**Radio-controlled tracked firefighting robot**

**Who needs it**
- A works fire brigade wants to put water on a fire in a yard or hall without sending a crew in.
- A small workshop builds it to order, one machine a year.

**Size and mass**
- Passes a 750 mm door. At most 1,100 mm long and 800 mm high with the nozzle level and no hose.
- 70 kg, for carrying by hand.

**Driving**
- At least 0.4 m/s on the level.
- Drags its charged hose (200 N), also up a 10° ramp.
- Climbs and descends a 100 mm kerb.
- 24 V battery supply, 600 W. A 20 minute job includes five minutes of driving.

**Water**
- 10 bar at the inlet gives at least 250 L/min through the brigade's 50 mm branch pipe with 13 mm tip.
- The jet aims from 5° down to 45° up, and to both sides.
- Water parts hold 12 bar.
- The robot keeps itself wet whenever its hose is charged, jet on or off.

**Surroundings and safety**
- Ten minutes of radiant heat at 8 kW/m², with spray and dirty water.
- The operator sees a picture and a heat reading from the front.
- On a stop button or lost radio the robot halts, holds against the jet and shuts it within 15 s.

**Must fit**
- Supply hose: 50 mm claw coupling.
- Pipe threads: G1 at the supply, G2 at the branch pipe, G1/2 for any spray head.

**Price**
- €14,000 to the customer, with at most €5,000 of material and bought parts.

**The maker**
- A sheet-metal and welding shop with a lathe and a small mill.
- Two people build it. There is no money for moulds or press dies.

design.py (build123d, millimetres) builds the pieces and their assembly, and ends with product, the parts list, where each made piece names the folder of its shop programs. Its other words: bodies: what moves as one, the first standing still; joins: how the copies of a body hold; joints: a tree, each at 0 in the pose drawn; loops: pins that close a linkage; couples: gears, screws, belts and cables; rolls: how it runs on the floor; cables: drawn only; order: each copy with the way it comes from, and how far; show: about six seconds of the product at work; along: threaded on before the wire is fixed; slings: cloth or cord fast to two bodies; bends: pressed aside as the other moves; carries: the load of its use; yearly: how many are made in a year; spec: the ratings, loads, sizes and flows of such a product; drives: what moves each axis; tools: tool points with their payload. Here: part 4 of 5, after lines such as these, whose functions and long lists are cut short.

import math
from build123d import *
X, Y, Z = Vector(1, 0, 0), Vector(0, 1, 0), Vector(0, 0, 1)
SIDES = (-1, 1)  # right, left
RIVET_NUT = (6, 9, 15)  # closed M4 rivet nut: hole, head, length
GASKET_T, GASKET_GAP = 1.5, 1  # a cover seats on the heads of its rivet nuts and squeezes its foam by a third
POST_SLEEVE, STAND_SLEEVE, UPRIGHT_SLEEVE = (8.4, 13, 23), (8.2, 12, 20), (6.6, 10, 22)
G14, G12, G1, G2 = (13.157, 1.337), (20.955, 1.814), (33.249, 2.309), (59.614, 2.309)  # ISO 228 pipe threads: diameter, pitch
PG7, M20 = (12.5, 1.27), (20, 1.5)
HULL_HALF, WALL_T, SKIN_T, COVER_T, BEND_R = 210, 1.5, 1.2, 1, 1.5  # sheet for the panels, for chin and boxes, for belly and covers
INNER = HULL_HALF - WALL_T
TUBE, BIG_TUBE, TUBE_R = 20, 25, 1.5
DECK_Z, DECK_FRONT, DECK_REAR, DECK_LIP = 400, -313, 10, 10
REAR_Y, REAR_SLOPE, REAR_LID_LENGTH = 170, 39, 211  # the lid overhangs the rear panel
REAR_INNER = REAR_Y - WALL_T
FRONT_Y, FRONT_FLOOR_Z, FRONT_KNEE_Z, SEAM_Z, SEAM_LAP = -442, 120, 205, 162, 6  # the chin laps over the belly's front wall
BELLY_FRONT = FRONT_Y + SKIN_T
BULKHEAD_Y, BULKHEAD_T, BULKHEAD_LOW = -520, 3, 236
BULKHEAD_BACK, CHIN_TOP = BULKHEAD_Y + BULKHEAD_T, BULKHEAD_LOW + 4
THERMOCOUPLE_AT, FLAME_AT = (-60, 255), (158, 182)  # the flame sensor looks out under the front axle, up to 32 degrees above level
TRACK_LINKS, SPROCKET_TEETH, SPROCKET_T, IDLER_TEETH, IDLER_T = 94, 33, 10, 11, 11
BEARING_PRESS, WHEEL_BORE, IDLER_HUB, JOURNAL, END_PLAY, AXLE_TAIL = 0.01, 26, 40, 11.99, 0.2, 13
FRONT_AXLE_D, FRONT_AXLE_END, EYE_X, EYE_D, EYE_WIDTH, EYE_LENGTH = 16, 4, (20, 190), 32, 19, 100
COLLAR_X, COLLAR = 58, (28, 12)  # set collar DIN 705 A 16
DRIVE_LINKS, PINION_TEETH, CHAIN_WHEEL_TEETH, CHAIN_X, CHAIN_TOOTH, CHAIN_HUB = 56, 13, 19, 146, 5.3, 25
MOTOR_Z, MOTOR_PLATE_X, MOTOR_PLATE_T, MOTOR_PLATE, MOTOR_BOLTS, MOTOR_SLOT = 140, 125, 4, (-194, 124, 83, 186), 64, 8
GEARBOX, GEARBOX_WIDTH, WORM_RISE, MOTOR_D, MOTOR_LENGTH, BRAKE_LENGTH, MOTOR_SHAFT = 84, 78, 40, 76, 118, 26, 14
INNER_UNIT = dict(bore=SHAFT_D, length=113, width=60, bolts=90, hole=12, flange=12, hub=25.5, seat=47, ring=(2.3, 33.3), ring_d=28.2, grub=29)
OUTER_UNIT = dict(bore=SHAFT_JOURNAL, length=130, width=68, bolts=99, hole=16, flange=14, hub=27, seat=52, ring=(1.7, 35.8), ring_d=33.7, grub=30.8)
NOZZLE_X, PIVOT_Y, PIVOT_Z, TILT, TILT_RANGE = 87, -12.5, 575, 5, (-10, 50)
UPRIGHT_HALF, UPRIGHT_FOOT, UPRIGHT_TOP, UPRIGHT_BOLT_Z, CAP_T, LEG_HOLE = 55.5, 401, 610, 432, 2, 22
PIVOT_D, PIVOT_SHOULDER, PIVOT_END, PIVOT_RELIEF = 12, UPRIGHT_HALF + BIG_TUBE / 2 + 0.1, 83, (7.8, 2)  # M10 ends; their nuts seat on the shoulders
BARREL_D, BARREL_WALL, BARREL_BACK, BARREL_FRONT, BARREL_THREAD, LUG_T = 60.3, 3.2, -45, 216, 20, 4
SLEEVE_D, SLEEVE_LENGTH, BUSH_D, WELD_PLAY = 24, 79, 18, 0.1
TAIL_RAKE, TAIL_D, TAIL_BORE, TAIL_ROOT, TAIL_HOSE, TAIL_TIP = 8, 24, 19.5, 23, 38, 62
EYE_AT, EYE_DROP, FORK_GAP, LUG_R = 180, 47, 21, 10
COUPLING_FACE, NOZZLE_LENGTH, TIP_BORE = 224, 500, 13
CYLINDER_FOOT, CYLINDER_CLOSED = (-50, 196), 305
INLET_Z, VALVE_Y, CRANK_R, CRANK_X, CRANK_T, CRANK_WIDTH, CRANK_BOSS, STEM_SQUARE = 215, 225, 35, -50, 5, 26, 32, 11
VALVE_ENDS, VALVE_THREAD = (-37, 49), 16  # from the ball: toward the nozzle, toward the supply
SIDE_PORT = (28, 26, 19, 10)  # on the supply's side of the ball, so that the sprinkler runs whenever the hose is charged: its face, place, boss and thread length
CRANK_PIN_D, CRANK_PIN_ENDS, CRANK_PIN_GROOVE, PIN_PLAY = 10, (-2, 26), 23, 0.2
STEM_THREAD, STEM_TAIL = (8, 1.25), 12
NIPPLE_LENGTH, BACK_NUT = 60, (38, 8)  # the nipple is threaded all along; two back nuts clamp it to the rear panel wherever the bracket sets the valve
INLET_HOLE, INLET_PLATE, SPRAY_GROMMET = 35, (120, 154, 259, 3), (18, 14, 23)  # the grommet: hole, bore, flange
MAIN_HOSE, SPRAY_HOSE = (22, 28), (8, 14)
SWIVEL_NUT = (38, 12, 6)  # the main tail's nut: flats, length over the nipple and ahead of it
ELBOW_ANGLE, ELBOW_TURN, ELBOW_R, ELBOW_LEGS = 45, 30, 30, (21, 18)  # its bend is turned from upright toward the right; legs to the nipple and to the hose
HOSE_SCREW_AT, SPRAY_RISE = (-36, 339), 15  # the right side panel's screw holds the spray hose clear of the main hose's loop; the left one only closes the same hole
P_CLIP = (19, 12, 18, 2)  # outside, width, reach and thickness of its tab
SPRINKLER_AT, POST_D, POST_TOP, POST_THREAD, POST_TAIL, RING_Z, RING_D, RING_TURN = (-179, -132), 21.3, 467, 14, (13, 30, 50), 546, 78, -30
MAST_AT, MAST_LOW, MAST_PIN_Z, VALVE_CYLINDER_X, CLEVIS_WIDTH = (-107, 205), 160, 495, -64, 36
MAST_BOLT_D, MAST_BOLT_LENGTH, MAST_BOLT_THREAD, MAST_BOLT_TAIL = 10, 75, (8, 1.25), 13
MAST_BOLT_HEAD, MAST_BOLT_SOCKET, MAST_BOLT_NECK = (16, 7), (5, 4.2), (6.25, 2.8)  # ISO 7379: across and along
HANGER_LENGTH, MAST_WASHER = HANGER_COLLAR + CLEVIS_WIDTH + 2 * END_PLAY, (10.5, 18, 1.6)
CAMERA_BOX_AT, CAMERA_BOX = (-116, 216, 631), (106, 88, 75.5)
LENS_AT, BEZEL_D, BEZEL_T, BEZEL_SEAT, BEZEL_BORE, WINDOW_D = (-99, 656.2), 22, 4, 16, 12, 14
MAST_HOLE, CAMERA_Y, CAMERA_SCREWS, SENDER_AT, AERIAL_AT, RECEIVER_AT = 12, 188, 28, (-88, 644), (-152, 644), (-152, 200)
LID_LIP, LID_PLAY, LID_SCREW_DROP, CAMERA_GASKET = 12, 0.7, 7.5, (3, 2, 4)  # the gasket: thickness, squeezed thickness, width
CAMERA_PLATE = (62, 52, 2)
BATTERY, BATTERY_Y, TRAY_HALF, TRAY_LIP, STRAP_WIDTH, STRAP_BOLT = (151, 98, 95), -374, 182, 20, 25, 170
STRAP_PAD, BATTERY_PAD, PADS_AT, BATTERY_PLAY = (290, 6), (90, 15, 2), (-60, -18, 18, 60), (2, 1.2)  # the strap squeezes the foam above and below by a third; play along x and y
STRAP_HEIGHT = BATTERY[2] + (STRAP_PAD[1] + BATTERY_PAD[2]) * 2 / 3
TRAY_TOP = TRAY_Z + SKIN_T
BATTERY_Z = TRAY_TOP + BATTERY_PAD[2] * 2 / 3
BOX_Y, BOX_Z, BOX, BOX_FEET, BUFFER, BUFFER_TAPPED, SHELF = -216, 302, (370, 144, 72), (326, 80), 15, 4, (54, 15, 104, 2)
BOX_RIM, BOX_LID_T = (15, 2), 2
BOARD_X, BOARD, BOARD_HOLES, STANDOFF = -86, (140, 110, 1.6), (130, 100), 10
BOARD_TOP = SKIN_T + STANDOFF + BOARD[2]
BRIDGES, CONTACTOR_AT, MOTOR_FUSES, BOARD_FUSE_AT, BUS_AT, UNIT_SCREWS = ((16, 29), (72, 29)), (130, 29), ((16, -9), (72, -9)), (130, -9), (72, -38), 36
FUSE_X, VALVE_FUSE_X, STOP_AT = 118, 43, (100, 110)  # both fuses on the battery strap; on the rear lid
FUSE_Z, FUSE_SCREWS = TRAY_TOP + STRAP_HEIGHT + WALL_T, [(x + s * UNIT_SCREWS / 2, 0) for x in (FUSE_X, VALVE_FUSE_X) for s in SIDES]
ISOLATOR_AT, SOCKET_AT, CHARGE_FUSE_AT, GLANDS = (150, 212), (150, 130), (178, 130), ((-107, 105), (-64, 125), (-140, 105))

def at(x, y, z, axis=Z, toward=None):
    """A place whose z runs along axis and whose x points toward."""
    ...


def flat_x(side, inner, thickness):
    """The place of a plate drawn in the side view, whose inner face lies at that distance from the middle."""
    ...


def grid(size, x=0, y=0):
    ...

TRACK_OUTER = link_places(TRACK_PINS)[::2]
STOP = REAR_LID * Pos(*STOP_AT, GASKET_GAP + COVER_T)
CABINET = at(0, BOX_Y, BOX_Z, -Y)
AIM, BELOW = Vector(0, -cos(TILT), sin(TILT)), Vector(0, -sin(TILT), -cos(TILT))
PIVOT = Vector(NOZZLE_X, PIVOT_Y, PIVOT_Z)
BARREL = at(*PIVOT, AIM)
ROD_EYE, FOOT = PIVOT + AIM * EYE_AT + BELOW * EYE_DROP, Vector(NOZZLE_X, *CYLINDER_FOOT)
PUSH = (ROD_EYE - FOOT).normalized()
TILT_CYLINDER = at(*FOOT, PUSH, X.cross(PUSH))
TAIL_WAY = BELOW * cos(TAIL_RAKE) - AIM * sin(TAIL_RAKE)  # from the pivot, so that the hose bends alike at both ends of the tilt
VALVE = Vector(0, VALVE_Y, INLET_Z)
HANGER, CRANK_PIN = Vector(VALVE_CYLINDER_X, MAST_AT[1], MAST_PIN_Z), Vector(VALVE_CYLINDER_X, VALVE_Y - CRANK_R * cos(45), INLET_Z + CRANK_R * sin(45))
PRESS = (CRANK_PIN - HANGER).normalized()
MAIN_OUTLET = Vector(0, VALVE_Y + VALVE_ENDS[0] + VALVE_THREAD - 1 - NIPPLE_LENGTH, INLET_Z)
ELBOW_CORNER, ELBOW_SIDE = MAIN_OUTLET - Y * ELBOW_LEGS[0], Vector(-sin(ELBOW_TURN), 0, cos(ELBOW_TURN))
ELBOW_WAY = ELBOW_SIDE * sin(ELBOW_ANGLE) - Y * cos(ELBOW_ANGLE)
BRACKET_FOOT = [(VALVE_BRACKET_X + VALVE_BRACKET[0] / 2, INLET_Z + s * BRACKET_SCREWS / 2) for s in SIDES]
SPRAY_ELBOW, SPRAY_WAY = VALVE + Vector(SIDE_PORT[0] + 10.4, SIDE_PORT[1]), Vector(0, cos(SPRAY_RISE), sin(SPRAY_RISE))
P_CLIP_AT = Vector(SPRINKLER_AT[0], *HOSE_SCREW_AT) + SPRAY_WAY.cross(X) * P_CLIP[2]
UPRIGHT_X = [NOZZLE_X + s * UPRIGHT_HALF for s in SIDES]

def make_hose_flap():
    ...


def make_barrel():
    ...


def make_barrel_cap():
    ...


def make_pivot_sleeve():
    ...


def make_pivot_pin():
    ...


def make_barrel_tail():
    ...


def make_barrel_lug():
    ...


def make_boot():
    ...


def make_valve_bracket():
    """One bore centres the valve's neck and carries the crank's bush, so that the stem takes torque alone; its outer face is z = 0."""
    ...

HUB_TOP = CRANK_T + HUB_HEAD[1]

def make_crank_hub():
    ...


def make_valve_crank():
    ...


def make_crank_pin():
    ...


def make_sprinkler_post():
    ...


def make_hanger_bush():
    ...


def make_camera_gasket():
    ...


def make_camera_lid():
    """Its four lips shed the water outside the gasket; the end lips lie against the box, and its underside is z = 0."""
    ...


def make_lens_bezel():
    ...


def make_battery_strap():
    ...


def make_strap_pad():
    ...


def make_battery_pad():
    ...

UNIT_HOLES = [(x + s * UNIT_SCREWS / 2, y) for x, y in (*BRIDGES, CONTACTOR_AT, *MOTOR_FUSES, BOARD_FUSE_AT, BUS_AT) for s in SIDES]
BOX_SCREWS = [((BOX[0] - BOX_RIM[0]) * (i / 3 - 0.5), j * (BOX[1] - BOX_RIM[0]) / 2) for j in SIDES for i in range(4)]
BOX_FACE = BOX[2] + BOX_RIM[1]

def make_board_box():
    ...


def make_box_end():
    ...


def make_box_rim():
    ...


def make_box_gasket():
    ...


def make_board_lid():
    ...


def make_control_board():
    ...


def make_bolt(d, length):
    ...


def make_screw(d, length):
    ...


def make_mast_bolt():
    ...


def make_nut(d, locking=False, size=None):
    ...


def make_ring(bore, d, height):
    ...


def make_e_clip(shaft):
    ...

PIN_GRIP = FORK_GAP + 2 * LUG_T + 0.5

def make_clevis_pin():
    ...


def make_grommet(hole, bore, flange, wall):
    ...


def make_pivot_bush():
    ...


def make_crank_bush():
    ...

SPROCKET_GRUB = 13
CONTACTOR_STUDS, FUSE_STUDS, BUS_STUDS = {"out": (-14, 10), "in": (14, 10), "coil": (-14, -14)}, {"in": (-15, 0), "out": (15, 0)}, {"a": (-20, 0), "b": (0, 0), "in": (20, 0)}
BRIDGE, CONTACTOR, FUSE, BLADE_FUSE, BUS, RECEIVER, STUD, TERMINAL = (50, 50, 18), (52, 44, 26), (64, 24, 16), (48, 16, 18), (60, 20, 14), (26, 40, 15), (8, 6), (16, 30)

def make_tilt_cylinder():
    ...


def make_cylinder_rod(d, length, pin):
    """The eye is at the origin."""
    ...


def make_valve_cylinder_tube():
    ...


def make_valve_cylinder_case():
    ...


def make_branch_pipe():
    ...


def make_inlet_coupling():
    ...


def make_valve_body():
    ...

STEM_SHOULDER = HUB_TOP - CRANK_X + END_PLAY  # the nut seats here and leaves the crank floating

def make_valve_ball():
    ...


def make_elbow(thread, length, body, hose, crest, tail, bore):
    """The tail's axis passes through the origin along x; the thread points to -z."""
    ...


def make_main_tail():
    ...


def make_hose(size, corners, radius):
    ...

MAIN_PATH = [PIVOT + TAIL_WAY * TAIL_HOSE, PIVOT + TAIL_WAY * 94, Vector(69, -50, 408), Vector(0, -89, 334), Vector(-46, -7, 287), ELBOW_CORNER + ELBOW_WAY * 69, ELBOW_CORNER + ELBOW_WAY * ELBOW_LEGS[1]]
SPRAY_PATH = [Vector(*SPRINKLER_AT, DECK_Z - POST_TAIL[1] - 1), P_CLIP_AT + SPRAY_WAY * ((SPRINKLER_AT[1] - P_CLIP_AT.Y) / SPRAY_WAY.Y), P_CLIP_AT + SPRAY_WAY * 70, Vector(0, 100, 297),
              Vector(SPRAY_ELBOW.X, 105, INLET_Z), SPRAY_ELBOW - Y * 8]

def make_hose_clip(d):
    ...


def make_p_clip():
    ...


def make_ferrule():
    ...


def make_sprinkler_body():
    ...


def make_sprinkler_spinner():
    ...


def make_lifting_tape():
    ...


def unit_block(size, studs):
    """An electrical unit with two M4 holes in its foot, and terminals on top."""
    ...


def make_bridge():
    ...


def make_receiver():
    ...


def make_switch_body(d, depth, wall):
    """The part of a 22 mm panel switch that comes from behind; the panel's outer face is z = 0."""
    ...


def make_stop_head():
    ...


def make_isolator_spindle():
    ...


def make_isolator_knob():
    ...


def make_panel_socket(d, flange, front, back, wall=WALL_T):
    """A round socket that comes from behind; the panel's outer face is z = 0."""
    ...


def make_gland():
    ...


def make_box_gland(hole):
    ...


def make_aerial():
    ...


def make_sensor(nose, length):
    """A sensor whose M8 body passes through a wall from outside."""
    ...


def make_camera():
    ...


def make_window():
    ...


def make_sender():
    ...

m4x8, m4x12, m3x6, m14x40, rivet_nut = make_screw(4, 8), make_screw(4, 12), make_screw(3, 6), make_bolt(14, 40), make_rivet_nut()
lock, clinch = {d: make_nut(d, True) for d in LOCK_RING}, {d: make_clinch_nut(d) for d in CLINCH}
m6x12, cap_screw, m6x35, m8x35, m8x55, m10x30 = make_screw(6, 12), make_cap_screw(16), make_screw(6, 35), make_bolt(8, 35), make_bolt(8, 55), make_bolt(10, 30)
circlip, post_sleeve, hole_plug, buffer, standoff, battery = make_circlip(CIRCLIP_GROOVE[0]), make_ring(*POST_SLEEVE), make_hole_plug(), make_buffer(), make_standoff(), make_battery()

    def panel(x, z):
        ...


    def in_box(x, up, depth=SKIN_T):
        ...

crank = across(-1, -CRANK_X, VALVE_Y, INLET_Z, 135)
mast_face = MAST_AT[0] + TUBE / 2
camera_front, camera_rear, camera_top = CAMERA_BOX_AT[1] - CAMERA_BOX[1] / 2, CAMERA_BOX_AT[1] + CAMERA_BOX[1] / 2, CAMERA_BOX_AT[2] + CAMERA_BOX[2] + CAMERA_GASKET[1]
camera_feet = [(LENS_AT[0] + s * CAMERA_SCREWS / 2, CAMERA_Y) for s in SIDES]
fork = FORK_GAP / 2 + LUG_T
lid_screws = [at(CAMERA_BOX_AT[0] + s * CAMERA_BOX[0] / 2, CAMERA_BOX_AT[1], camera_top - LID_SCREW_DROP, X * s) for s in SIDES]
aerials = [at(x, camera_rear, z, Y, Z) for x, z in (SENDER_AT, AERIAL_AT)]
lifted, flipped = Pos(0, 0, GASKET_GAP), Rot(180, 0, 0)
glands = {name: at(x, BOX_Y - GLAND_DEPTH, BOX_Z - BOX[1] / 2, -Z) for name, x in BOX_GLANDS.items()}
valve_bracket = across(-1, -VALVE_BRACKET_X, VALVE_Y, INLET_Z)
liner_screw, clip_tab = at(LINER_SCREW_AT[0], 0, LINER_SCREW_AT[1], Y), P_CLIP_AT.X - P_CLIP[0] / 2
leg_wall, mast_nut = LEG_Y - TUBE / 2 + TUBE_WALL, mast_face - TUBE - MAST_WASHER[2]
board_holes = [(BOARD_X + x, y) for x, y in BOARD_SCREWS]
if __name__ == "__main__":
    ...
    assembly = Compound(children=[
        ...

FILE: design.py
        *[at(x, PIVOT_Y - BIG_TUBE / 2, UPRIGHT_BOLT_Z, -Y) * m6x35 for x in UPRIGHT_X],  # Upright screw
        *[at(x, leg_wall, UPRIGHT_BOLT_Z, Y) * make_ring(*UPRIGHT_SLEEVE) for x in UPRIGHT_X],  # Upright sleeve
        *[at(x, leg_wall + UPRIGHT_SLEEVE[2], UPRIGHT_BOLT_Z, Y) * lock[6] for x in UPRIGHT_X],  # Upright nut
        BARREL * make_barrel(),  # Barrel-1
        BARREL * Pos(0, 0, BARREL_BACK - LUG_T) * make_barrel_cap(),  # Barrel cap-1
        at(*PIVOT, X) * make_pivot_sleeve(),  # Pivot sleeve-1
        at(*PIVOT, TAIL_WAY) * make_barrel_tail(),  # Barrel tail-1
        *[at(*(ROD_EYE + X * x), -X, AIM) * make_barrel_lug() for x in (-FORK_GAP / 2, fork)],  # Barrel lug
        *[at(*(PIVOT + X * (s * SLEEVE_LENGTH / 2)), X * s) * make_pivot_bush() for s in SIDES],  # Pivot bush
        at(*PIVOT, X) * make_pivot_pin(),  # Pivot pin-1
        *[at(*(PIVOT + X * (s * PIVOT_SHOULDER)), X * s) * make_ring(10.5, 20, 2) for s in SIDES],  # Pivot washer
        *[at(*(PIVOT + X * (s * (PIVOT_SHOULDER + 2))), X * s) * lock[10] for s in SIDES],  # Pivot nut
        BARREL * Pos(0, 0, COUPLING_FACE) * make_branch_pipe(),  # Branch pipe-1
        TILT_CYLINDER * make_tilt_cylinder(),  # Tilt cylinder-1
        at(*ROD_EYE, PUSH, X.cross(PUSH)) * make_cylinder_rod(20, CYLINDER_CLOSED - 44, 6.4),  # Tilt rod-1
        *[at(*(p + X * fork), X) * make_clevis_pin() for p in (FOOT, ROD_EYE)],  # Clevis pin
        *[at(*(p + X * (fork - PIN_GRIP - 0.025)), -X) * make_e_clip(6) for p in (FOOT, ROD_EYE)],  # Pin clip
        Pos(0, 0, DECK_Z) * make_boot(),  # Boot-1

        at(*MAIN_OUTLET, -Y, ELBOW_SIDE) * make_main_tail(),  # Main tail-1
        at(*SPRAY_ELBOW, X, -Y) * make_elbow(G14[0], 11, 14, SPRAY_HOSE[0], 9, 18, 6),  # Spray elbow-1
        at(*MAIN_OUTLET, Y) * make_ring(25, G1[0], NIPPLE_LENGTH),  # Nipple-1
        *[at(0, y, INLET_Z, way) * make_nut(G1[0], size=BACK_NUT) for y, way in ((REAR_Y + INLET_PLATE[3], Y), (REAR_INNER, -Y))],  # Back nut
        at(*VALVE, Y) * make_valve_body(),  # Valve body-1
        at(*VALVE, -X, Z) * make_valve_ball(),  # Valve ball-1
        at(0, VALVE_Y + VALVE_ENDS[1] + 46, INLET_Z, Y) * make_inlet_coupling(),  # Inlet coupling-1
        crank * make_valve_crank(),  # Valve crank-1
        crank * make_crank_hub(),  # Crank hub-1
        valve_bracket * make_valve_bracket(),  # Valve bracket-1
        valve_bracket * make_crank_bush(),  # Crank bush-1
        *[at(x, REAR_INNER, z, -Y) * cap_screw for x, z in BRACKET_FOOT],  # Bracket screw
        crank * Pos(0, 0, HUB_TOP + END_PLAY) * lock[STEM_THREAD[0]],  # Stem nut-1
        crank * Pos(CRANK_R, 0, 0) * make_crank_pin(),  # Crank pin-1
        crank * Pos(CRANK_R, 0, CRANK_PIN_GROOVE + 0.025) * Rot(0, 0, 180) * make_e_clip(CRANK_PIN_D),  # Crank clip-1
        at(*HANGER, PRESS) * make_valve_cylinder_tube(),  # Valve cylinder-1
        at(*HANGER, PRESS) * make_valve_cylinder_case(),  # Valve cylinder case-1
        at(*CRANK_PIN, PRESS, X.cross(PRESS)) * make_cylinder_rod(16, 120, CRANK_PIN_D + PIN_PLAY),  # Valve rod-1
        *[at(x, MAST_AT[1], MAST_PIN_Z, X) * make_ring(*MAST_WASHER) for x in (mast_face + HANGER_LENGTH, mast_nut)],  # Mast washer
        at(mast_nut, MAST_AT[1], MAST_PIN_Z, X) * make_mast_bolt(),  # Mast bolt-1
        at(mast_nut, MAST_AT[1], MAST_PIN_Z, -X) * lock[MAST_BOLT_THREAD[0]],  # Mast nut-1
        at(mast_face, MAST_AT[1], MAST_PIN_Z, X) * make_hanger_bush(),  # Hanger bush-1
        make_hose(MAIN_HOSE, MAIN_PATH, 85),  # Main hose-1
        make_hose(SPRAY_HOSE, SPRAY_PATH, 40),  # Spray hose-1
        *[place * make_ferrule() for place in (at(*PIVOT, TAIL_WAY), at(*ELBOW_CORNER, ELBOW_WAY, ELBOW_SIDE.cross(Y)) * Pos(0, 0, ELBOW_LEGS[1] - TAIL_HOSE))],  # Hose ferrule
        *[place * make_hose_clip(SPRAY_HOSE[1]) for place in (Pos(*SPRINKLER_AT, DECK_Z - POST_TAIL[1] - 11), at(*(SPRAY_ELBOW - Y * 17), Y))],  # Spray hose clip
        at(SPRAY_ELBOW.X, REAR_Y, INLET_Z, Y) * make_grommet(*SPRAY_GROMMET, WALL_T),  # Spray grommet-1
        at(*P_CLIP_AT, SPRAY_WAY) * make_p_clip(),  # P-clip-1
        at(-HULL_HALF, *HOSE_SCREW_AT, -X) * m6x35,  # Clip screw-1
        at(-INNER, *HOSE_SCREW_AT, X) * make_ring(*UPRIGHT_SLEEVE[:2], INNER + clip_tab),  # Clip sleeve-1
        at(HULL_HALF, *HOSE_SCREW_AT, X) * m6x12,  # Blanking screw-1
        *[at(x, *HOSE_SCREW_AT, way) * lock[6] for x, way in ((clip_tab + P_CLIP[3], X), (INNER, -X))],  # Panel nut
        Pos(0, 0, DECK_Z) * make_hose_flap(),  # Hose flap-1
        Pos(*SPRINKLER_AT, DECK_Z) * make_sprinkler_post(),  # Sprinkler post-1
        Pos(*SPRINKLER_AT, POST_TOP) * Rot(0, 0, RING_TURN) * make_sprinkler_body(),  # Sprinkler-1
        Pos(*SPRINKLER_AT, POST_TOP) * Rot(0, 0, RING_TURN) * make_sprinkler_spinner(),  # Sprinkler spinner-1

        Pos(*CAMERA_BOX_AT[:2], camera_top) * make_camera_lid(),  # Camera lid-1
        Pos(*CAMERA_BOX_AT[:2], camera_top - CAMERA_GASKET[0]) * make_camera_gasket(),  # Camera gasket-1
        *[place * Pos(0, 0, SKIN_T) * m3x6 for place in lid_screws],  # Lid screw
        *[place * Pos(0, 0, -SKIN_T) * flipped * clinch[3] for place in lid_screws],  # Clinch nut
        at(LENS_AT[0], camera_front, LENS_AT[1], -Y) * make_lens_bezel(),  # Lens bezel-1
        at(LENS_AT[0], camera_front - 1, LENS_AT[1], -Y) * make_window(),  # Window-1
        Pos(LENS_AT[0], CAMERA_Y, LENS_AT[1]) * make_camera(),  # Camera-1
        Pos(*MAST_AT, CAMERA_BOX_AT[2] + SKIN_T) * make_grommet(MAST_HOLE, 8, 16, SKIN_T),  # Camera grommet-1
        *[Pos(x, y, CAMERA_BOX_AT[2] + SKIN_T + CAMERA_PLATE[2]) * make_ring(3.2, 7, 3) for x, y in camera_feet],  # Camera spacer
        *[at(x, y, CAMERA_BOX_AT[2], -Z) * make_screw(3, 12) for x, y in camera_feet],  # Camera screw
        at(SENDER_AT[0], camera_rear, SENDER_AT[1], Y) * make_sender(),  # Video sender-1
        *[place * make_aerial() for place in aerials],  # Aerial
        aerials[1] * make_panel_socket(6.35, 9, 8, 14, SKIN_T),  # Aerial socket-1
        Pos(*RECEIVER_AT, CAMERA_BOX_AT[2] + SKIN_T) * make_receiver(),  # Receiver-1
        at(THERMOCOUPLE_AT[0], BULKHEAD_Y, THERMOCOUPLE_AT[1], -Y) * make_sensor(5, 30),  # Thermocouple-1
        at(FLAME_AT[0], FRONT_Y, FLAME_AT[1], -Y) * make_sensor(11, 16),  # Flame sensor-1
        *[at(x, y, z, Y) * make_nut(8) for (x, z), y in ((THERMOCOUPLE_AT, BULKHEAD_BACK), (FLAME_AT, BELLY_FRONT))],  # Sensor nut
        STOP * make_switch_body(30, 41, SKIN_T),  # Stop button-1
        STOP * make_stop_head(),  # Stop button head-1
        panel(*ISOLATOR_AT) * make_switch_body(46, 36, WALL_T),  # Isolator-1
        panel(*ISOLATOR_AT) * make_isolator_spindle(),  # Isolator spindle-1
        panel(*ISOLATOR_AT) * make_isolator_knob(),  # Isolator knob-1
        *[place * make_nut(22, size=(27, 6)) for place in (STOP, panel(*ISOLATOR_AT))],  # Switch nut
        panel(*SOCKET_AT) * make_panel_socket(16, 19, 9.5, 14),  # Charging socket-1
        panel(*SOCKET_AT) * make_nut(16, size=(19, 2.5)),  # Socket nut-1
        panel(*CHARGE_FUSE_AT) * make_panel_socket(12, 15, 10, 26),  # Charging fuse-1
        panel(*CHARGE_FUSE_AT) * make_nut(12, size=(15, 3)),  # Fuse nut-1
        *[panel(*p) * make_gland() for p in GLANDS],  # Gland
        *[at(x, REAR_INNER, z, -Y) * make_nut(PG7[0], size=(18, 5)) for x, z in GLANDS],  # Gland nut
        *[at(s * BATTERY[0] / 2, BATTERY_Y, BATTERY_Z, Z, X * -s) * battery for s in SIDES],  # Battery
        *[Pos(s * BATTERY[0] / 2, BATTERY_Y, BATTERY_Z) * make_lifting_tape() for s in SIDES],  # Lifting tape
        Pos(0, BATTERY_Y, TRAY_TOP) * make_battery_strap(),  # Battery strap-1
        Pos(0, BATTERY_Y, TRAY_TOP + STRAP_HEIGHT - STRAP_PAD[1]) * make_strap_pad(),  # Strap pad-1
        *[at(s * BATTERY[0] / 2 + x, BATTERY_Y, TRAY_TOP, Z, Y) * make_battery_pad() for s in SIDES for x in PADS_AT],  # Battery pad
        *[at(s * (BATTERY[0] + BATTERY_PLAY[0]), BATTERY_Y, BATTERY_Z + BATTERY[2] / 2, X * -s, Z) * make_battery_pad() for s in SIDES],  # Battery pad
        *[at(s * STRAP_BOLT, BATTERY_Y, FRONT_FLOOR_Z, -Z) * make_bolt(6, 12) for s in SIDES],  # Strap bolt
        *[Pos(s * STRAP_BOLT, BATTERY_Y, TRAY_TOP + WALL_T) * lock[6] for s in SIDES],  # Strap nut
        Pos(FUSE_X, BATTERY_Y, FUSE_Z) * unit_block(FUSE, FUSE_STUDS),  # Fuse holder-1
        Pos(VALVE_FUSE_X, BATTERY_Y, FUSE_Z) * unit_block(BLADE_FUSE, FUSE_STUDS),  # Valve fuse-1
        *[at(x, BATTERY_Y, FUSE_Z - WALL_T, -Z) * m4x8 for x, _ in FUSE_SCREWS],  # Fuse screw
        *[in_box(*p, -BUFFER) * buffer for p in grid(BOX_FEET)],  # Buffer
        *[in_box(*p, -BUFFER - SHELF[3]) * flipped * clinch[4] for p in grid(BOX_FEET)],  # Buffer nut
        CABINET * make_board_box(),  # Board box-1
        *[CABINET * flat_x(s, BOX[0] / 2 - SKIN_T, SKIN_T) * make_box_end() for s in SIDES],  # Box end
        in_box(0, 0, BOX[2]) * make_box_rim(),  # Box rim-1
        *[in_box(*p, BOX_FACE) * rivet_nut for p in BOX_SCREWS],  # Rivet nut
        *[in_box(*p) * make_screw(4, 5) for p in grid(BOX_FEET)],  # Buffer screw
        in_box(0, 0, BOX_FACE + GASKET_GAP) * make_board_lid(),  # Board lid-1
        in_box(0, 0, BOX_FACE + GASKET_GAP - GASKET_T) * make_box_gasket(),  # Box gasket-1
        *[in_box(*p, BOX_FACE + GASKET_GAP + BOX_LID_T) * m4x12 for p in BOX_SCREWS],  # Box screw
        *[glands[name] * make_box_gland(4) for name in ("right motor", "cylinders", "left motor")],  # Box gland
        glands["signal"] * make_box_gland(3),  # Signal gland-1
        glands["power"] * make_box_gland(5),  # Power gland-1
        *[place * Pos(0, 0, -SKIN_T) * flipped * make_nut(M20[0], size=(26, 6)) for place in glands.values()],  # Box gland nut
        *[in_box(*p) * standoff for p in board_holes],  # Standoff
        *[in_box(*p, 0) * flipped * m3x6 for p in board_holes],  # Board screw
        *[in_box(*p, BOARD_TOP) * m3x6 for p in board_holes],  # Board screw
        in_box(BOARD_X, 0, SKIN_T + STANDOFF) * make_control_board(),  # Control board-1
        *[in_box(*p) * make_bridge() for p in BRIDGES],  # Motor driver
        in_box(*CONTACTOR_AT) * unit_block(CONTACTOR, CONTACTOR_STUDS),  # Contactor-1
        *[in_box(*p) * unit_block(BLADE_FUSE, FUSE_STUDS) for p in MOTOR_FUSES],  # Motor fuse
        in_box(*BOARD_FUSE_AT) * unit_block(BLADE_FUSE, FUSE_STUDS),  # Board fuse-1
        in_box(*BUS_AT) * unit_block(BUS, BUS_STUDS),  # Bus bar-1
        *[in_box(*p, 0) * flipped * m4x8 for p in UNIT_HOLES],  # Unit screw
    ])


# ======== the product
RED, DARK, GREY, RUSTY = "#a52a24 paint", "#3a3234 paint", "#b4b6b2 paint", "#8a7567 paint"
S235, S355, STAINLESS, DC01, ALU_SHEET = "mild steel S235", "structural steel S355", "stainless steel 304", "steel DC01", "aluminium 5052-H32"
RUSTLESS = {"material": "stainless steel A2", "finish": "stainless steel"}
SLATS = len(TRACK_OUTER) - 1


def made(material, finish, *names, threads=None):
    return {name: {"folder": name.lower().replace(" ", "_"), "material": material, "finish": finish, **({"threads": threads} if threads else {})} for name in names}


def bought(what, *names, **data):
    return {name: {"bought": what, **data} for name in names}


def male(thread, z0, z1):
    return {"male": True, "d": thread[0], "pitch": thread[1], "from": [0, 0, z0], "to": [0, 0, z1]}

def female(thread, start, end):
    start, end = [[0, 0, p] if isinstance(p, (int, float)) else list(p) for p in (start, end)]
    return {"male": False, "d": thread[0], "pitch": thread[1], "from": start, "to": end}


def grub_thread(unit):
    return [female(M6, (unit["ring_d"] / 2, 0, unit["grub"]), (unit["bore"] / 2, 0, unit["grub"]))]


def n(name, *numbers):
    return [f"{name}-{k}" for k in numbers]


def each(name, count, k=0):
    """The k-th run of so many copies."""
    return n(name, *range(k * count + 1, (k + 1) * count + 1))


def put(copies, way=None, travel=0, **more):
    return {"put": [copies] if isinstance(copies, str) else copies, **({"from": list(way), "travel": travel} if way else {}), **more}


def group(name, *steps):
    return {"group": name, "steps": list(steps)}


def join(kind, first, *others):
    return [[first, other, kind] for other in others]


def hinge(name, moves, centre, on="hull", axis=X, **more):
    return {"name": name, "type": "hinge", "on": on, "moves": moves, "at": list(centre), "axis": list(axis), **more}


M3, M4, M6, SMA, PANEL_22 = (3, 0.5), (4, 0.7), (6, 1), (6.35, 0.706), (22, 1.5)
FOOT_THREADS = [female(M4, (s * UNIT_SCREWS / 2, 0, 0), (s * UNIT_SCREWS / 2, 0, 8)) for s in SIDES]
GEAR_MOTOR = "worm gear motor 24 V 250 W, 40:1, 75 rpm, 19 N m, shaft 14 mm, with spring-applied brake 1 N m, 24 V 0.3 A, IP66"
TRACK = f"roller chain 12B-1 with straight side plates and K1 tabs on every outer link, {TRACK_LINKS} pitches, with its connecting link"
TILT_UNIT = "electric cylinder (linear actuator) 24 V 1.5 A, 500 N, 18 mm/s, stroke 200, adjustable end switches, IP66"
VALVE_UNIT = "electric cylinder (linear actuator) with crosswise motor 24 V 1.5 A, 1000 N, 5 mm/s, stroke 50, rod eye 10.2, end switches, IP66"
FLANGE_UNIT, OUTER_FLANGE_UNIT = "two-bolt flange bearing UCFL204, bore 20", "two-bolt flange bearing UCFL205, bore 25"
BALL_VALVE = "ball valve G1, female, with a G1/4 side port, 11 mm square stem (ISO 5211), DN 25, 30 bar"
BRANCH_PIPE = "fire branch pipe 50 mm, 13 mm tip, with its G2 claw coupling"
SPRINKLER = "rotary sprinkler head G1/2, 4 mm jet"
STOP_BUTTON = "emergency stop button 22 mm, 40 mm head, twist release, 1 NC, 24 V 10 A, IP67 with sealed contact block"
ISOLATOR = "battery isolator switch 22 mm, 24 V 100 A, IP67"

pieces = {
    **made(S235, RED, "Side panel", "Rear panel", "Inlet plate", "Deck rail", "Front rail", "Rear rail", "Cross tube", "Front tube", "Box shelf", "Post lug", "Camera plate", "Hose guide"),
    **made(S355, RED, "Front post", "Mid post", "Stand post", "Stand plate", "Bearing rib", "Rear tube", "Tail skid", "Mast stay", "Mast"),
    **made(DC01, RED, "Deck", "Front plate", "Rear lid", "Camera box", "Camera end", "Camera lid"),
    **made(DC01, DARK, "Belly", "Chin"),
    **made(S355, DARK, "Bulkhead", "Eye pad", "Wheel arm", "Idler bracket", "Motor plate", "Motor pillar", "Motor foot", "Jack lug"),
    **made(S355, "#8d8d89 paint", "Outrigger", "Track rail", "Wheel post"),
    **made(S355, GREY, "Stand tube", "Stand leg", "Stand lug", "Upright", "Upright cap"),
    **made(S235, GREY, "Barrel cap", "Pivot sleeve", "Barrel tail", "Barrel lug"),  # the barrel is hot-dip galvanised under its paint
    **made(S235, GREY, "Barrel", threads=[male(G2, BARREL_FRONT - BARREL_THREAD, BARREL_FRONT)]),
    **made(STAINLESS, RED, "Sprinkler post", threads=[male(G12, POST_TOP - DECK_Z, POST_TOP - DECK_Z + POST_THREAD)]),
    **made("steel C45", RUSTY, "Road wheel"), **made(DC01, RUSTY, "Wheel disc"), **made(S355, RUSTY, "Slat"),
    **made(S355, "blackened steel", "Track sprocket"),
    **made("steel C45", "zinc steel", "Idler", "Drive shaft", "Hanger bush"),
    **made("alloy steel 42CrMo4", "zinc steel", "Stub axle", "Front axle"),  # the bar comes quenched and tempered
    **made(STAINLESS, "stainless steel", "Valve crank", "Crank hub", "Crank pin", "Pivot pin"),
    **made("aluminium 6061-T6", "aluminium", "Wheel hub", "Hub ring", "Seal plate", "Valve bracket", "Lens bezel"),
    **made(ALU_SHEET, "aluminium", "Board box", "Box end", "Box rim", "Board lid"),
    **made(ALU_SHEET, "black paint", "Battery tray", "Battery strap"),
    **made("rubber EPDM", "black rubber", "Hose flap"), **made("foam", "black foam", "Strap pad", "Battery pad"),
    **made("foam", "black foam", "Deck gasket", "Front gasket", "Rear gasket", "Leg seal", "Box gasket", "Camera gasket"),
    **made("felt", "white felt", "Deck liner", "Front liner", "Side liner", "Wall liner", "Chin liner", "Bulkhead liner"),
    **made("fabric", "#33598f fabric", "Boot"),
    **made("FR4", "green plastic", "Control board"),
    # Screws in tapped holes, set screws and stub nuts go in with medium thread locker
    **bought("ISO7380 M4x12", "Cover screw", finish=RED), **bought("ISO7380 M4x12", "Box screw"), **bought("ISO7380 M4x8", "Corner screw", finish="zinc steel"), **bought("ISO7380 M4x16", "Liner screw", finish="zinc steel"),
    **bought("ISO7380 M4x8", "Unit screw", "Fuse screw"), **bought("ISO7380 M4x5", "Buffer screw"), **bought("ISO7380 M6x12", "Pillar screw"),
    **bought("ISO7380 M6x12", "Blanking screw", finish="zinc steel"), **bought("ISO7380 M6x35", "Upright screw", "Clip screw", finish="zinc steel"), **bought("ISO7380 M8x10", "Foot screw", finish="zinc steel"),
    **bought("ISO7045 M3x6", "Board screw", "Lid screw"), **bought("ISO7045 M3x12", "Camera screw"), **bought("ISO4026 M6x6", "Set screw"), **bought("ISO4762 M6x16", "Motor bolt", "Bracket screw"),
    **bought("CLINCH M3", "Clinch nut"), **bought("CLINCH M4", "Buffer nut", "Corner nut"), **bought("CLINCH M6", "Stand nut"),
    **bought("ISO4017 M6x12", "Strap bolt", "Collar bolt"), **bought("ISO4017 M6x35", "Jack screw"), **bought("ISO4017 M8x35", "Arm bolt"), **bought("ISO4017 M8x55", "Hub bolt"),
    **bought("ISO4017 M10x30", "Inner unit bolt"), **bought("ISO4017 M14x40", "Outer unit bolt"),
    **bought("DIN6799 5", "Pin clip", **RUSTLESS), **bought("DIN6799 8", "Crank clip", **RUSTLESS), **bought("ISO7040 M10", "Pivot nut", finish="zinc steel"),
    **bought("ISO4032 M4", "Liner nut"), **bought("ISO4032 M6", "Jack nut"), **bought("ISO7040 M6", "Upright nut", "Strap nut", "Panel nut"), **bought("ISO7040 M8", "Stem nut", **RUSTLESS),
    **bought("ISO7040 M8", "Hub bolt nut", "Axle nut", "Mast nut"), **bought("ISO7040 M10", "Lock nut M10"), **bought("ISO7040 M14", "Lock nut M14"), **bought("ISO7040 M16", "Shaft nut"),
    **bought("ISO4032 M8", "Sensor nut"), **bought("ISO4035 M12", "Stub nut"), **bought("ISO4032 M16", "Tension nut"),
    **bought("ISO7089 M6", "Motor washer"), **bought("ISO7089 M8", "Axle washer"), **bought("ISO7089 M10", "Pivot washer"), **bought("ISO7089 M16", "Washer M16"),
    **bought("BEARING 6201", "Bearing inner ring", "Bearing outer ring"),  # 2RS
    **bought("hex flange bolt M6 x 30, class 8.8, zinc plated, DIN 6921", "Stand screw", material="steel, class 8.8", finish="zinc steel", grams=10, threads=[male(M6, -12, -30)]),
    **bought("blind rivet nut M4, flat head, closed end, sheet 0.5-3, steel", "Rivet nut", material="zinc steel", finish="zinc steel", grams=2, threads=[female(M4, -4, 2 - RIVET_NUT[2])]),
    **bought("hole plug 12 mm, flat head 15.5, panel 0.8 to 3.2", "Hole plug", material="PA6", finish="black plastic", grams=0.5, flexible=True),
    **bought("set collar DIN 705 A 16", "Set collar", material="steel", finish="#6b6b66 paint", grams=37, threads=[female(M6, (COLLAR[0] / 2, 0, 0), (FRONT_AXLE_D / 2, 0, 0))]),
    **bought("eye bolt DIN 444 LB M16 x 100, class 8.8, threaded to the eye", "Eye bolt", material="steel, class 8.8", finish="#6b6b66 paint", grams=195, threads=[male((16, 2), -22, -EYE_LENGTH)]),
    **bought("shaft circlip DIN 471 16 x 1, groove 15.2 x 1.1", "Axle circlip", material="spring steel", finish="blackened steel", grams=0.8, flexible=True),
    **bought("shoulder screw 10 x 75, M8, ISO 7379, 12.9, zinc flake", "Mast bolt", material="alloy steel 12.9", finish="zinc steel", grams=61,
             threads=[male(MAST_BOLT_THREAD, -MAST_BOLT_NECK[1], -MAST_BOLT_TAIL)]),
    **bought("small washer DIN 433, 10.5 x 18 x 1.6", "Mast washer", material="steel", finish="zinc steel", grams=2.1),
    **bought("penny washer M4, 4.3 x 16 x 1.2", "Liner washer", material="steel", finish="zinc steel", grams=1.8),
    **bought("steel spacer sleeve 8.4 x 13 x 23", "Post sleeve", material="steel", finish="zinc steel", grams=14),
    **bought("steel spacer sleeve 8.2 x 12 x 20", "Stand sleeve", material="steel", finish="zinc steel", grams=9),
    **bought("steel spacer sleeve 6.6 x 10 x 22", "Upright sleeve", material="steel", finish="zinc steel", grams=8),
    **bought("steel spacer sleeve 6.6 x 10 x 20", "Clip sleeve", material="steel", finish="zinc steel", grams=7),
    **bought("steel spacer sleeve 4.3 x 8 x 8", "Liner sleeve", material="steel", finish="zinc steel", grams=2.2),
    **bought("headed pin 6 x 33 with a groove for an E-clip, hardened", "Clevis pin", material="hardened steel", finish="zinc steel", grams=8),
    **bought("round-ended key 6 x 6 x 20, DIN 6885", "Chain wheel key", material="steel C45", finish="steel", grams=5),
    **bought("round-ended key 6 x 6 x 32, DIN 6885", "Hub key", material="steel C45", finish="steel", grams=9),
    **bought("round-ended key 5 x 5 x 20, DIN 6885", "Pinion key", material="steel C45", finish="steel", grams=4),
    **bought(FLANGE_UNIT, "Flange unit", material="cast iron", finish="green paint", grams=388),
    **bought(FLANGE_UNIT, "Flange unit ring", material="bearing steel 100Cr6", finish="bright steel", grams=72, threads=grub_thread(INNER_UNIT)),
    **bought(OUTER_FLANGE_UNIT, "Outer flange unit", material="cast iron", finish=DARK, grams=535),
    **bought(OUTER_FLANGE_UNIT, "Outer flange unit ring", material="bearing steel 100Cr6", finish="bright steel", grams=86, threads=grub_thread(OUTER_UNIT)),
    **bought("rotary shaft seal 25 x 40 x 7, type A, nbr", "Shaft seal", material="rubber NBR", finish="black rubber", grams=12),
    **bought("flanged sintered bush 12 x 18 x 12, flange 24 x 3", "Pivot bush", material="sintered bronze", finish="bronze", grams=15),
    **bought("flanged sintered bush 20 x 26 x 15, flange 32 x 3", "Crank bush", material="sintered bronze", finish="bronze", grams=27),
    **bought(TRACK, "Track chain", material="steel", finish="#6f6660 paint", grams=2655),
    **bought("spring clip of a 12B-1 connecting link", "Link clip", material="spring steel", finish="steel", grams=1, flexible=True),
    **bought(f"roller chain 06B-1, simplex, {DRIVE_LINKS} pitches", "Drive chain", material="steel", finish="steel", grams=215),
    **bought("sprocket 06B-1, 19 teeth, bore 20, keyway 6", "Chain wheel", material="steel C45", finish="steel", grams=250, threads=[female(M6, (0, 21.5, SPROCKET_GRUB), (0, 10, SPROCKET_GRUB))]),
    **bought("sprocket 06B-1, 13 teeth, bore 14, keyway 5", "Pinion", material="steel C45", finish="steel", grams=105, threads=[female(M6, (0, 14, SPROCKET_GRUB), (0, 7, SPROCKET_GRUB))]),
    **bought(GEAR_MOTOR, "Gear motor", material="aluminium and steel", finish="black paint", grams=3100,
             threads=[female(M6, (x, y, s * GEARBOX_WIDTH / 2), (x, y, s * (GEARBOX_WIDTH / 2 - 14))) for s in SIDES for x, y in grid((MOTOR_BOLTS, MOTOR_BOLTS))]),
    **bought(GEAR_MOTOR, "Gear motor shaft", material="steel", finish="steel", grams=250),
    **bought(TILT_UNIT, "Tilt cylinder", material="aluminium and zinc", finish="aluminium", grams=822),
    **bought(TILT_UNIT, "Tilt rod", material="stainless steel", finish="stainless steel", grams=398),
    **bought(VALVE_UNIT, "Valve cylinder", material="aluminium", finish="aluminium", grams=260),
    **bought(VALVE_UNIT, "Valve cylinder case", material="steel", finish="#1d1f26 paint", grams=620),
    **bought(VALVE_UNIT, "Valve rod", material="stainless steel", finish="stainless steel", grams=120),
    **bought(BALL_VALVE, "Valve body", material="brass", finish="nickel", grams=385,
             threads=[*[female(G1, z, z - s * VALVE_THREAD) for s, z in zip(SIDES, VALVE_ENDS)], female(G14, (SIDE_PORT[0], 0, SIDE_PORT[1]), (SIDE_PORT[0] - SIDE_PORT[3], 0, SIDE_PORT[1]))]),
    **bought(BALL_VALVE, "Valve ball", material="brass", finish="chrome", grams=145, threads=[male(STEM_THREAD, STEM_SHOULDER, STEM_SHOULDER + STEM_TAIL)]),
    **bought(BRANCH_PIPE, "Branch pipe", material="aluminium", finish="#c6c6c2 paint", grams=670, threads=[female(G2, BARREL_FRONT - BARREL_THREAD - COUPLING_FACE, BARREL_FRONT - COUPLING_FACE)]),
    **bought("fire hose claw coupling 50 mm, male G1", "Inlet coupling", material="aluminium", finish="aluminium", grams=300, threads=[male(G1, -62, -46)]),
    **bought("running nipple G1 x 60, threaded all along, brass", "Nipple", material="brass", finish="brass", grams=160, threads=[male(G1, 0, NIPPLE_LENGTH)]),
    **bought("back nut G1, brass", "Back nut", material="brass", finish="brass", grams=30, threads=[female(G1, 0, BACK_NUT[1])]),
    **bought("45 degree swept hose tail with a G1 swivel nut, for a 22 mm hose, crimp type, stainless", "Main tail", material="stainless steel 304", finish="stainless steel", grams=190, threads=[female(G1, -SWIVEL_NUT[1], 0)]),
    **bought("brass hose elbow G1/4 for an 8 mm hose", "Spray elbow", material="brass", finish="brass", grams=35, threads=[male(G14, -8.4, -19.4)]),
    **bought("water hose 22 x 28, braided over a wire helix, 16 bar, bend radius 75", "Main hose", material="rubber EPDM", finish="#3d5a78 rubber", grams=220, flexible=True),
    **bought("braided water hose 8 x 14, 16 bar", "Spray hose", material="rubber EPDM", finish="#3d5a78 rubber", grams=80, flexible=True),
    **bought("crimp ferrule for a 22 mm hose, stainless", "Hose ferrule", material="stainless steel 304", finish="stainless steel", grams=19),
    **bought("worm drive hose clip 10-16, stainless", "Spray hose clip", material="stainless steel 304", finish="stainless steel", grams=7),
    **bought("rubber grommet for a 12 mm hole, bore 8", "Camera grommet", material="rubber EPDM", finish="black rubber", grams=0.6, flexible=True),
    **bought("rubber grommet for an 18 mm hole, bore 14", "Spray grommet", material="rubber EPDM", finish="black rubber", grams=1.6, flexible=True),
    **bought("rubber-lined P-clip DIN 3016 for 14 mm, band 12, M6", "P-clip", material="steel and rubber", finish="zinc steel", grams=9),
    **bought(SPRINKLER, "Sprinkler", material="zinc", finish="#e4e4e2 paint", grams=150, threads=[female(G12, 0, POST_THREAD)]),
    **bought(SPRINKLER, "Sprinkler spinner", material="zinc", finish="#e4e4e2 paint", grams=15),
    **bought("borosilicate glass window 14 x 2", "Window", material="glass", finish="#101418 glass", grams=1),
    **bought("HD camera 1080p in a sealed case, 12 V 0.15 A", "Camera", material="aluminium", finish="black plastic", grams=35, threads=[female(M3, (s * CAMERA_SCREWS / 2, 0, -19), (s * CAMERA_SCREWS / 2, 0, -12)) for s in SIDES]),
    **bought("nylon spacer 3.2 x 7 x 3", "Camera spacer", material="PA6", finish="white plastic", grams=0.2),
    **bought("video transmitter 5.8 GHz, 12 V 0.25 A, SMA", "Video sender", material="aluminium", finish="aluminium", grams=15, threads=[male(SMA, -SKIN_T, 9 - SKIN_T)]),
    **bought("dual-band aerial with a right-angle knuckle, SMA, sealed", "Aerial", material="TPE", finish="black plastic", grams=9, threads=[female(SMA, 0, 9)]),
    **bought("SMA bulkhead socket", "Aerial socket", material="brass", finish="brass", grams=4, threads=[male(SMA, -SKIN_T, 8)]),
    **bought("thermocouple type K, M8, 600 C", "Thermocouple", material="stainless steel", finish="stainless steel", grams=18, threads=[male((8, 1.25), 0, -14)]),
    **bought("infrared flame sensor, M8, 5 V", "Flame sensor", material="stainless steel", finish="stainless steel", grams=20, threads=[male((8, 1.25), 0, -14)]),
    **bought(STOP_BUTTON, "Stop button", material="PA6", finish="black plastic", grams=31, threads=[male(PANEL_22, -SKIN_T, 8)]),
    **bought(STOP_BUTTON, "Stop button head", material="PA6", finish="red plastic", grams=14),
    **bought(ISOLATOR, "Isolator", material="PA6", finish="black plastic", grams=110, threads=[male(PANEL_22, -WALL_T, 8)]),
    **bought(ISOLATOR, "Isolator spindle", material="brass", finish="brass", grams=20),
    **bought("isolator knob for an 8 mm knurled spindle", "Isolator knob", material="PA6", finish="red plastic", grams=10),
    **bought("panel nut M22 x 1.5", "Switch nut", material="PA6", finish="yellow plastic", grams=3, threads=[female(PANEL_22, 0, 6)]),
    **bought("charging socket 16 mm, 2 pins, 7 A, IP67", "Charging socket", material="zinc", finish="nickel", grams=12, threads=[male((16, 1), -WALL_T, 9.5)]),
    **bought("panel nut M16 x 1", "Socket nut", material="brass", finish="nickel", grams=2, threads=[female((16, 1), 0, 2.5)]),
    **bought("panel fuse holder 5 x 20 mm, M12, IP67, 6.3 mm tabs, with fuse 5 A", "Charging fuse", material="PA6", finish="black plastic", grams=8, threads=[male((12, 1), -WALL_T, 10)]),
    **bought("panel nut M12 x 1", "Fuse nut", material="PA6", finish="black plastic", grams=1, threads=[female((12, 1), 0, 3)]),
    **bought("nylon gland PG7 for cables of 3 to 6.5 mm", "Gland", material="PA6", finish="black plastic", grams=4, threads=[male(PG7, 0, -7)]),
    **bought("gland lock nut PG7", "Gland nut", material="PA6", finish="black plastic", grams=1, threads=[female(PG7, 0, 5)]),
    **{name: {"bought": f"cable gland M20 x 1.5, nylon, IP68, with an insert for four cables of {d} mm", "material": "PA6", "finish": "black plastic", "grams": 13, "threads": [male(M20, 0, -8)]}
       for name, d in (("Signal gland", 3), ("Box gland", 4), ("Power gland", 5))},
    **bought("gland lock nut M20 x 1.5", "Box gland nut", material="PA6", finish="black plastic", grams=2, threads=[female(M20, 0, 6)]),
    **bought("endless lifting tape, polyester webbing 20 x 0.8, 420 long", "Lifting tape", material="fabric", finish="yellow fabric", grams=4, flexible=True),
    **bought("sealed lead battery 12 V 12 Ah, 151 x 98 x 95", "Battery", material="ABS", finish="black plastic", grams=3600),
    **bought("rubber buffer mount 15 x 15 M4, stud 10 mm and tapped hole", "Buffer", material="rubber and steel", finish="black rubber", grams=8, threads=[male(M4, 0, -10), female(M4, BUFFER, BUFFER - BUFFER_TAPPED)]),
    **bought("brass standoff M3 x 10, tapped through", "Standoff", material="brass", finish="brass", grams=1.7, threads=[female(M3, 0, STANDOFF)]),
    **bought("H-bridge motor driver 24 V 43 A, BTS7960, with current sense output, on its heat sink", "Motor driver", material="aluminium", finish="blue plastic", grams=66, threads=FOOT_THREADS),
    **bought("DC contactor 80 A, coil 24 V 0.15 A", "Contactor", material="PA6", finish="black plastic", grams=130, threads=FOOT_THREADS),
    **bought("sealed fuse holder IP67 with MIDI fuse 50 A 32 V", "Fuse holder", material="PA6", finish="black plastic", grams=40, threads=FOOT_THREADS),
    **bought("sealed fuse holder IP67 with blade fuse 3 A 32 V", "Valve fuse", material="PA6", finish="black plastic", grams=20, threads=FOOT_THREADS),
    **bought("fuse holder with blade fuse 20 A 32 V", "Motor fuse", material="PA6", finish="black plastic", grams=16, threads=FOOT_THREADS),
    **bought("fuse holder with blade fuse 10 A 32 V", "Board fuse", material="PA6", finish="black plastic", grams=16, threads=FOOT_THREADS),
    **bought("insulated bus bar terminal, 3 studs, 100 A", "Bus bar", material="PA6", finish="black plastic", grams=45, threads=FOOT_THREADS),
    **bought("radio control receiver 2.4 GHz with telemetry, two-way serial port, 5 V", "Receiver", material="ABS", finish="black plastic", grams=15),
}

bodies, joints, couples, drives, joins, road_wheels = {"hull": []}, [], [], [], [], []
hull_steps, gear_steps, drive_steps = [], [], []
